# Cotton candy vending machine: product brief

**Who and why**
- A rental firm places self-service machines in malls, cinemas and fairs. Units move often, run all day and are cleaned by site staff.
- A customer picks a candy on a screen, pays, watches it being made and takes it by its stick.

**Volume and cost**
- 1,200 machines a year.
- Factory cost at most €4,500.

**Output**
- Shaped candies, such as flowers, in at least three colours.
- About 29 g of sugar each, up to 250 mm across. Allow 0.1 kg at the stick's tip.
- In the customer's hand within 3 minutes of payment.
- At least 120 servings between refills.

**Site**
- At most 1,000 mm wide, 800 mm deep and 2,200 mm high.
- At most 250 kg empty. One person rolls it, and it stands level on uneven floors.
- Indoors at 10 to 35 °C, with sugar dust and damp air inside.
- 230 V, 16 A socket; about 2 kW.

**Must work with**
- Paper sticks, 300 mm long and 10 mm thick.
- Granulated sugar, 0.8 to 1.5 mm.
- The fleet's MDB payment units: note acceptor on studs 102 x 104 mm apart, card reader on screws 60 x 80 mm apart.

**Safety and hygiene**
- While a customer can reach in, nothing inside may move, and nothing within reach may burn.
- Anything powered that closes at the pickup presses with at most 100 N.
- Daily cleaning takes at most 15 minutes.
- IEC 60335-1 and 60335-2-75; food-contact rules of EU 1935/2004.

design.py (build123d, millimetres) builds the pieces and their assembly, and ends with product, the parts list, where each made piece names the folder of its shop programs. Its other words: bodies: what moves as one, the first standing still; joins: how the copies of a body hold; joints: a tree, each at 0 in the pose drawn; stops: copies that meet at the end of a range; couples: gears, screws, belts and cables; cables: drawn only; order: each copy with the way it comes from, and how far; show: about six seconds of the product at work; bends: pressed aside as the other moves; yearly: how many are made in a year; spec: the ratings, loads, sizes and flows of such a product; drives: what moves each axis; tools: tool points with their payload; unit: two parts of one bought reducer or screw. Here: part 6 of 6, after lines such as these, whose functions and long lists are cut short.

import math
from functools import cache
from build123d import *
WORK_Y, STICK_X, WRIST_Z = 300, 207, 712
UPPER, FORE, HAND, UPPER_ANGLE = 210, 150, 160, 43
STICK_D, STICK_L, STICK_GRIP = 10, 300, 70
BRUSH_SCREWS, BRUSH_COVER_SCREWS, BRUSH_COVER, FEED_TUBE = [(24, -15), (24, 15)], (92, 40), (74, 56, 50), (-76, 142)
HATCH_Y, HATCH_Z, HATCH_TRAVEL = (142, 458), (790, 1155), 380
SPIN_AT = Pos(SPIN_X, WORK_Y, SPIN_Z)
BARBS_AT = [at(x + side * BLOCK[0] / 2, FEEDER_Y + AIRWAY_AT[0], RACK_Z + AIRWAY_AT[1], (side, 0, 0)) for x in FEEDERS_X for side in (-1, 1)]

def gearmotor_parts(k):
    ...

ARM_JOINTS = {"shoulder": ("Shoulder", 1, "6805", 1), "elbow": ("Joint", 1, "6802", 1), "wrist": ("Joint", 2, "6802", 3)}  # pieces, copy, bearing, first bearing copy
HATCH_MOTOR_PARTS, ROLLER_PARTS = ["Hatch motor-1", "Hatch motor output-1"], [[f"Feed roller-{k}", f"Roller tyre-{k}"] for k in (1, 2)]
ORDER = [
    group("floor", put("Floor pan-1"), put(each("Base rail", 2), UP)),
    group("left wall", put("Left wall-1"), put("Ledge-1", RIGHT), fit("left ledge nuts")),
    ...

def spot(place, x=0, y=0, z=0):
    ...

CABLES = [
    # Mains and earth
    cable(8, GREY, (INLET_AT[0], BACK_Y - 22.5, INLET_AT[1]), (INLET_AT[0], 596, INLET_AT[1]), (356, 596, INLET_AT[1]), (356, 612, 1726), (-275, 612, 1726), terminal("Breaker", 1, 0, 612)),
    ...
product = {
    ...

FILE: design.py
    "couples": [
        *[{"follows": f"{name} rotor", "drive": name, "ratio": 10 if kind == "Shoulder" else 20, "between": [f"{kind} rotor-{k}", f"{kind} output-{k}"], "unit": True} for name, (kind, k, *_) in ARM_JOINTS.items()],
        {"follows": "spinner rotor", "drive": "spinner", "between": ["Motor pulley-1", "Spindle pulley-1"], "belt": "Spinner belt-1"},
        {"follows": "hatch", "drive": "hatch pulley", "ratio": 120 / 360, "between": ["Belt clamp-1", "Hatch pulley-1"], "belt": "Hatch belt-1"},  # the clamp rides on the belt's straight run, 120 mm a turn
        {"follows": "hatch idler", "drive": "hatch pulley", "between": ["Idler pulley-1", "Hatch pulley-1"], "belt": "Hatch belt-1"},
    ],
    "drives": [
        {"joint": "shoulder", "by": ["Shoulder stator-1", "Shoulder rotor-1"], "rated": 12, "peak": 18, "speed": 60, "brake": True},
        {"joint": "elbow", "by": ["Joint stator-1", "Joint rotor-1"], "rated": 4, "peak": 6.4, "speed": 90, "brake": True},
        {"joint": "wrist", "by": ["Joint stator-2", "Joint rotor-2"], "rated": 3.5, "peak": 6.4, "speed": 120, "brake": True},
        {"joint": "twirl", "by": ["Twirl stator-1", "Twirl rotor-1"], "rated": 0.12, "peak": 0.2, "speed": 2400},
        {"joint": "spinner", "by": ["Spinner stator-1", "Spinner rotor-1"], "rated": 0.28, "peak": 0.6, "speed": 30000},
        *[{"joint": joint, "by": gearmotor_parts(k), "rated": 1, "peak": 2, "speed": 360} for k, joint in ((1, "auger 1"), (2, "auger 2"), (3, "auger 3"), (4, "auger 4"), (6, "stick feed"), (8, "pinch roller"))],
        {"joint": "stick drum", "by": gearmotor_parts(5), "rated": 1, "peak": 2, "speed": 60},
        {"joint": "blade", "by": gearmotor_parts(7), "rated": 1, "peak": 2, "speed": 90},
        {"joint": "hatch pulley", "by": HATCH_MOTOR_PARTS, "rated": 1, "peak": 1.05, "speed": 360, "brake": True},
    ],
    "tools": [{"on": "Chuck-1", "at": [STICK_X, WORK_Y, WRIST_Z + HAND - STICK_GRIP + STICK_L], "payload_kg": 0.1}],
    "cables": CABLES,
    "order": ORDER,
    "show": [
        {"move": {"elbow": -20, "wrist": -30, "blade": -10, "spinner": 360}, "seconds": 0.6},
        {"move": {"shoulder": 31, "elbow": -64, "wrist": -64, "twirl": 360, "spinner": 1800, "auger 1": 180}, "seconds": 0.8},
        {"move": {"shoulder": 28, "elbow": -69, "wrist": -49, "twirl": 1440, "spinner": 5400, "auger 1": 540, "auger 2": 360}, "seconds": 1.3, "steady": True},
        {"move": {"shoulder": 46, "elbow": -31, "wrist": -83, "twirl": 1620, "blade": 25, "auger 3": 180, "auger 4": 180}, "seconds": 0.9},
        {"move": {"shoulder": 2, "elbow": -20, "wrist": -30, "twirl": 1800, "blade": -10}, "seconds": 0.6},
        {"move": {"shoulder": 0, "elbow": 0, "wrist": 25}, "seconds": 0.6},
        {"move": {"hatch pulley": HATCH_TRAVEL * 3}, "seconds": 0.8},
        {"move": {"hatch pulley": 0}, "seconds": 0.8},
        {"move": {"wrist": 0, "blade": 0, "stick drum": 180, "stick feed": 720, "pinch roller": 720}, "seconds": 0.8},
    ],
    "spec": {
        "size": [885, None, 1970],
        "grams": 200000,
        "volts": 230,
        "watts": 2000,
        "hot": {"Induction coil-1": 130, "Heat ring-1": 280, "Head-1": 220},
        "mates": [["Screen case-1", "VESA 100"]],
        "flows": [  # air carries the sugar through the four auger blocks in turn, and up the feed tube into the head
            {"of": "air", "bar": 0.1, "in": spot(BARBS_AT[1], z=15), "out": spot(BARBS_AT[0], z=15), "bore": 4},
            {"of": "air", "bar": 0.1, "in": spot(SPIN_AT, z=FEED_TUBE[0] + 2), "out": spot(SPIN_AT, z=FEED_TUBE[1] - 2), "bore": 5},
        ],
        # The work of each arm joint is the payload's moment in N mm; rated is at the gearbox's output
        "work": [{"drive": joint, "by": "motor", "out": joint, "travel": travel, "newtons": load, "rated": rated} for joint, travel, load, rated in (("shoulder", 130, 600, 12000), ("elbow", 150, 550, 4000), ("wrist", 200, 400, 3500))],
    },
}
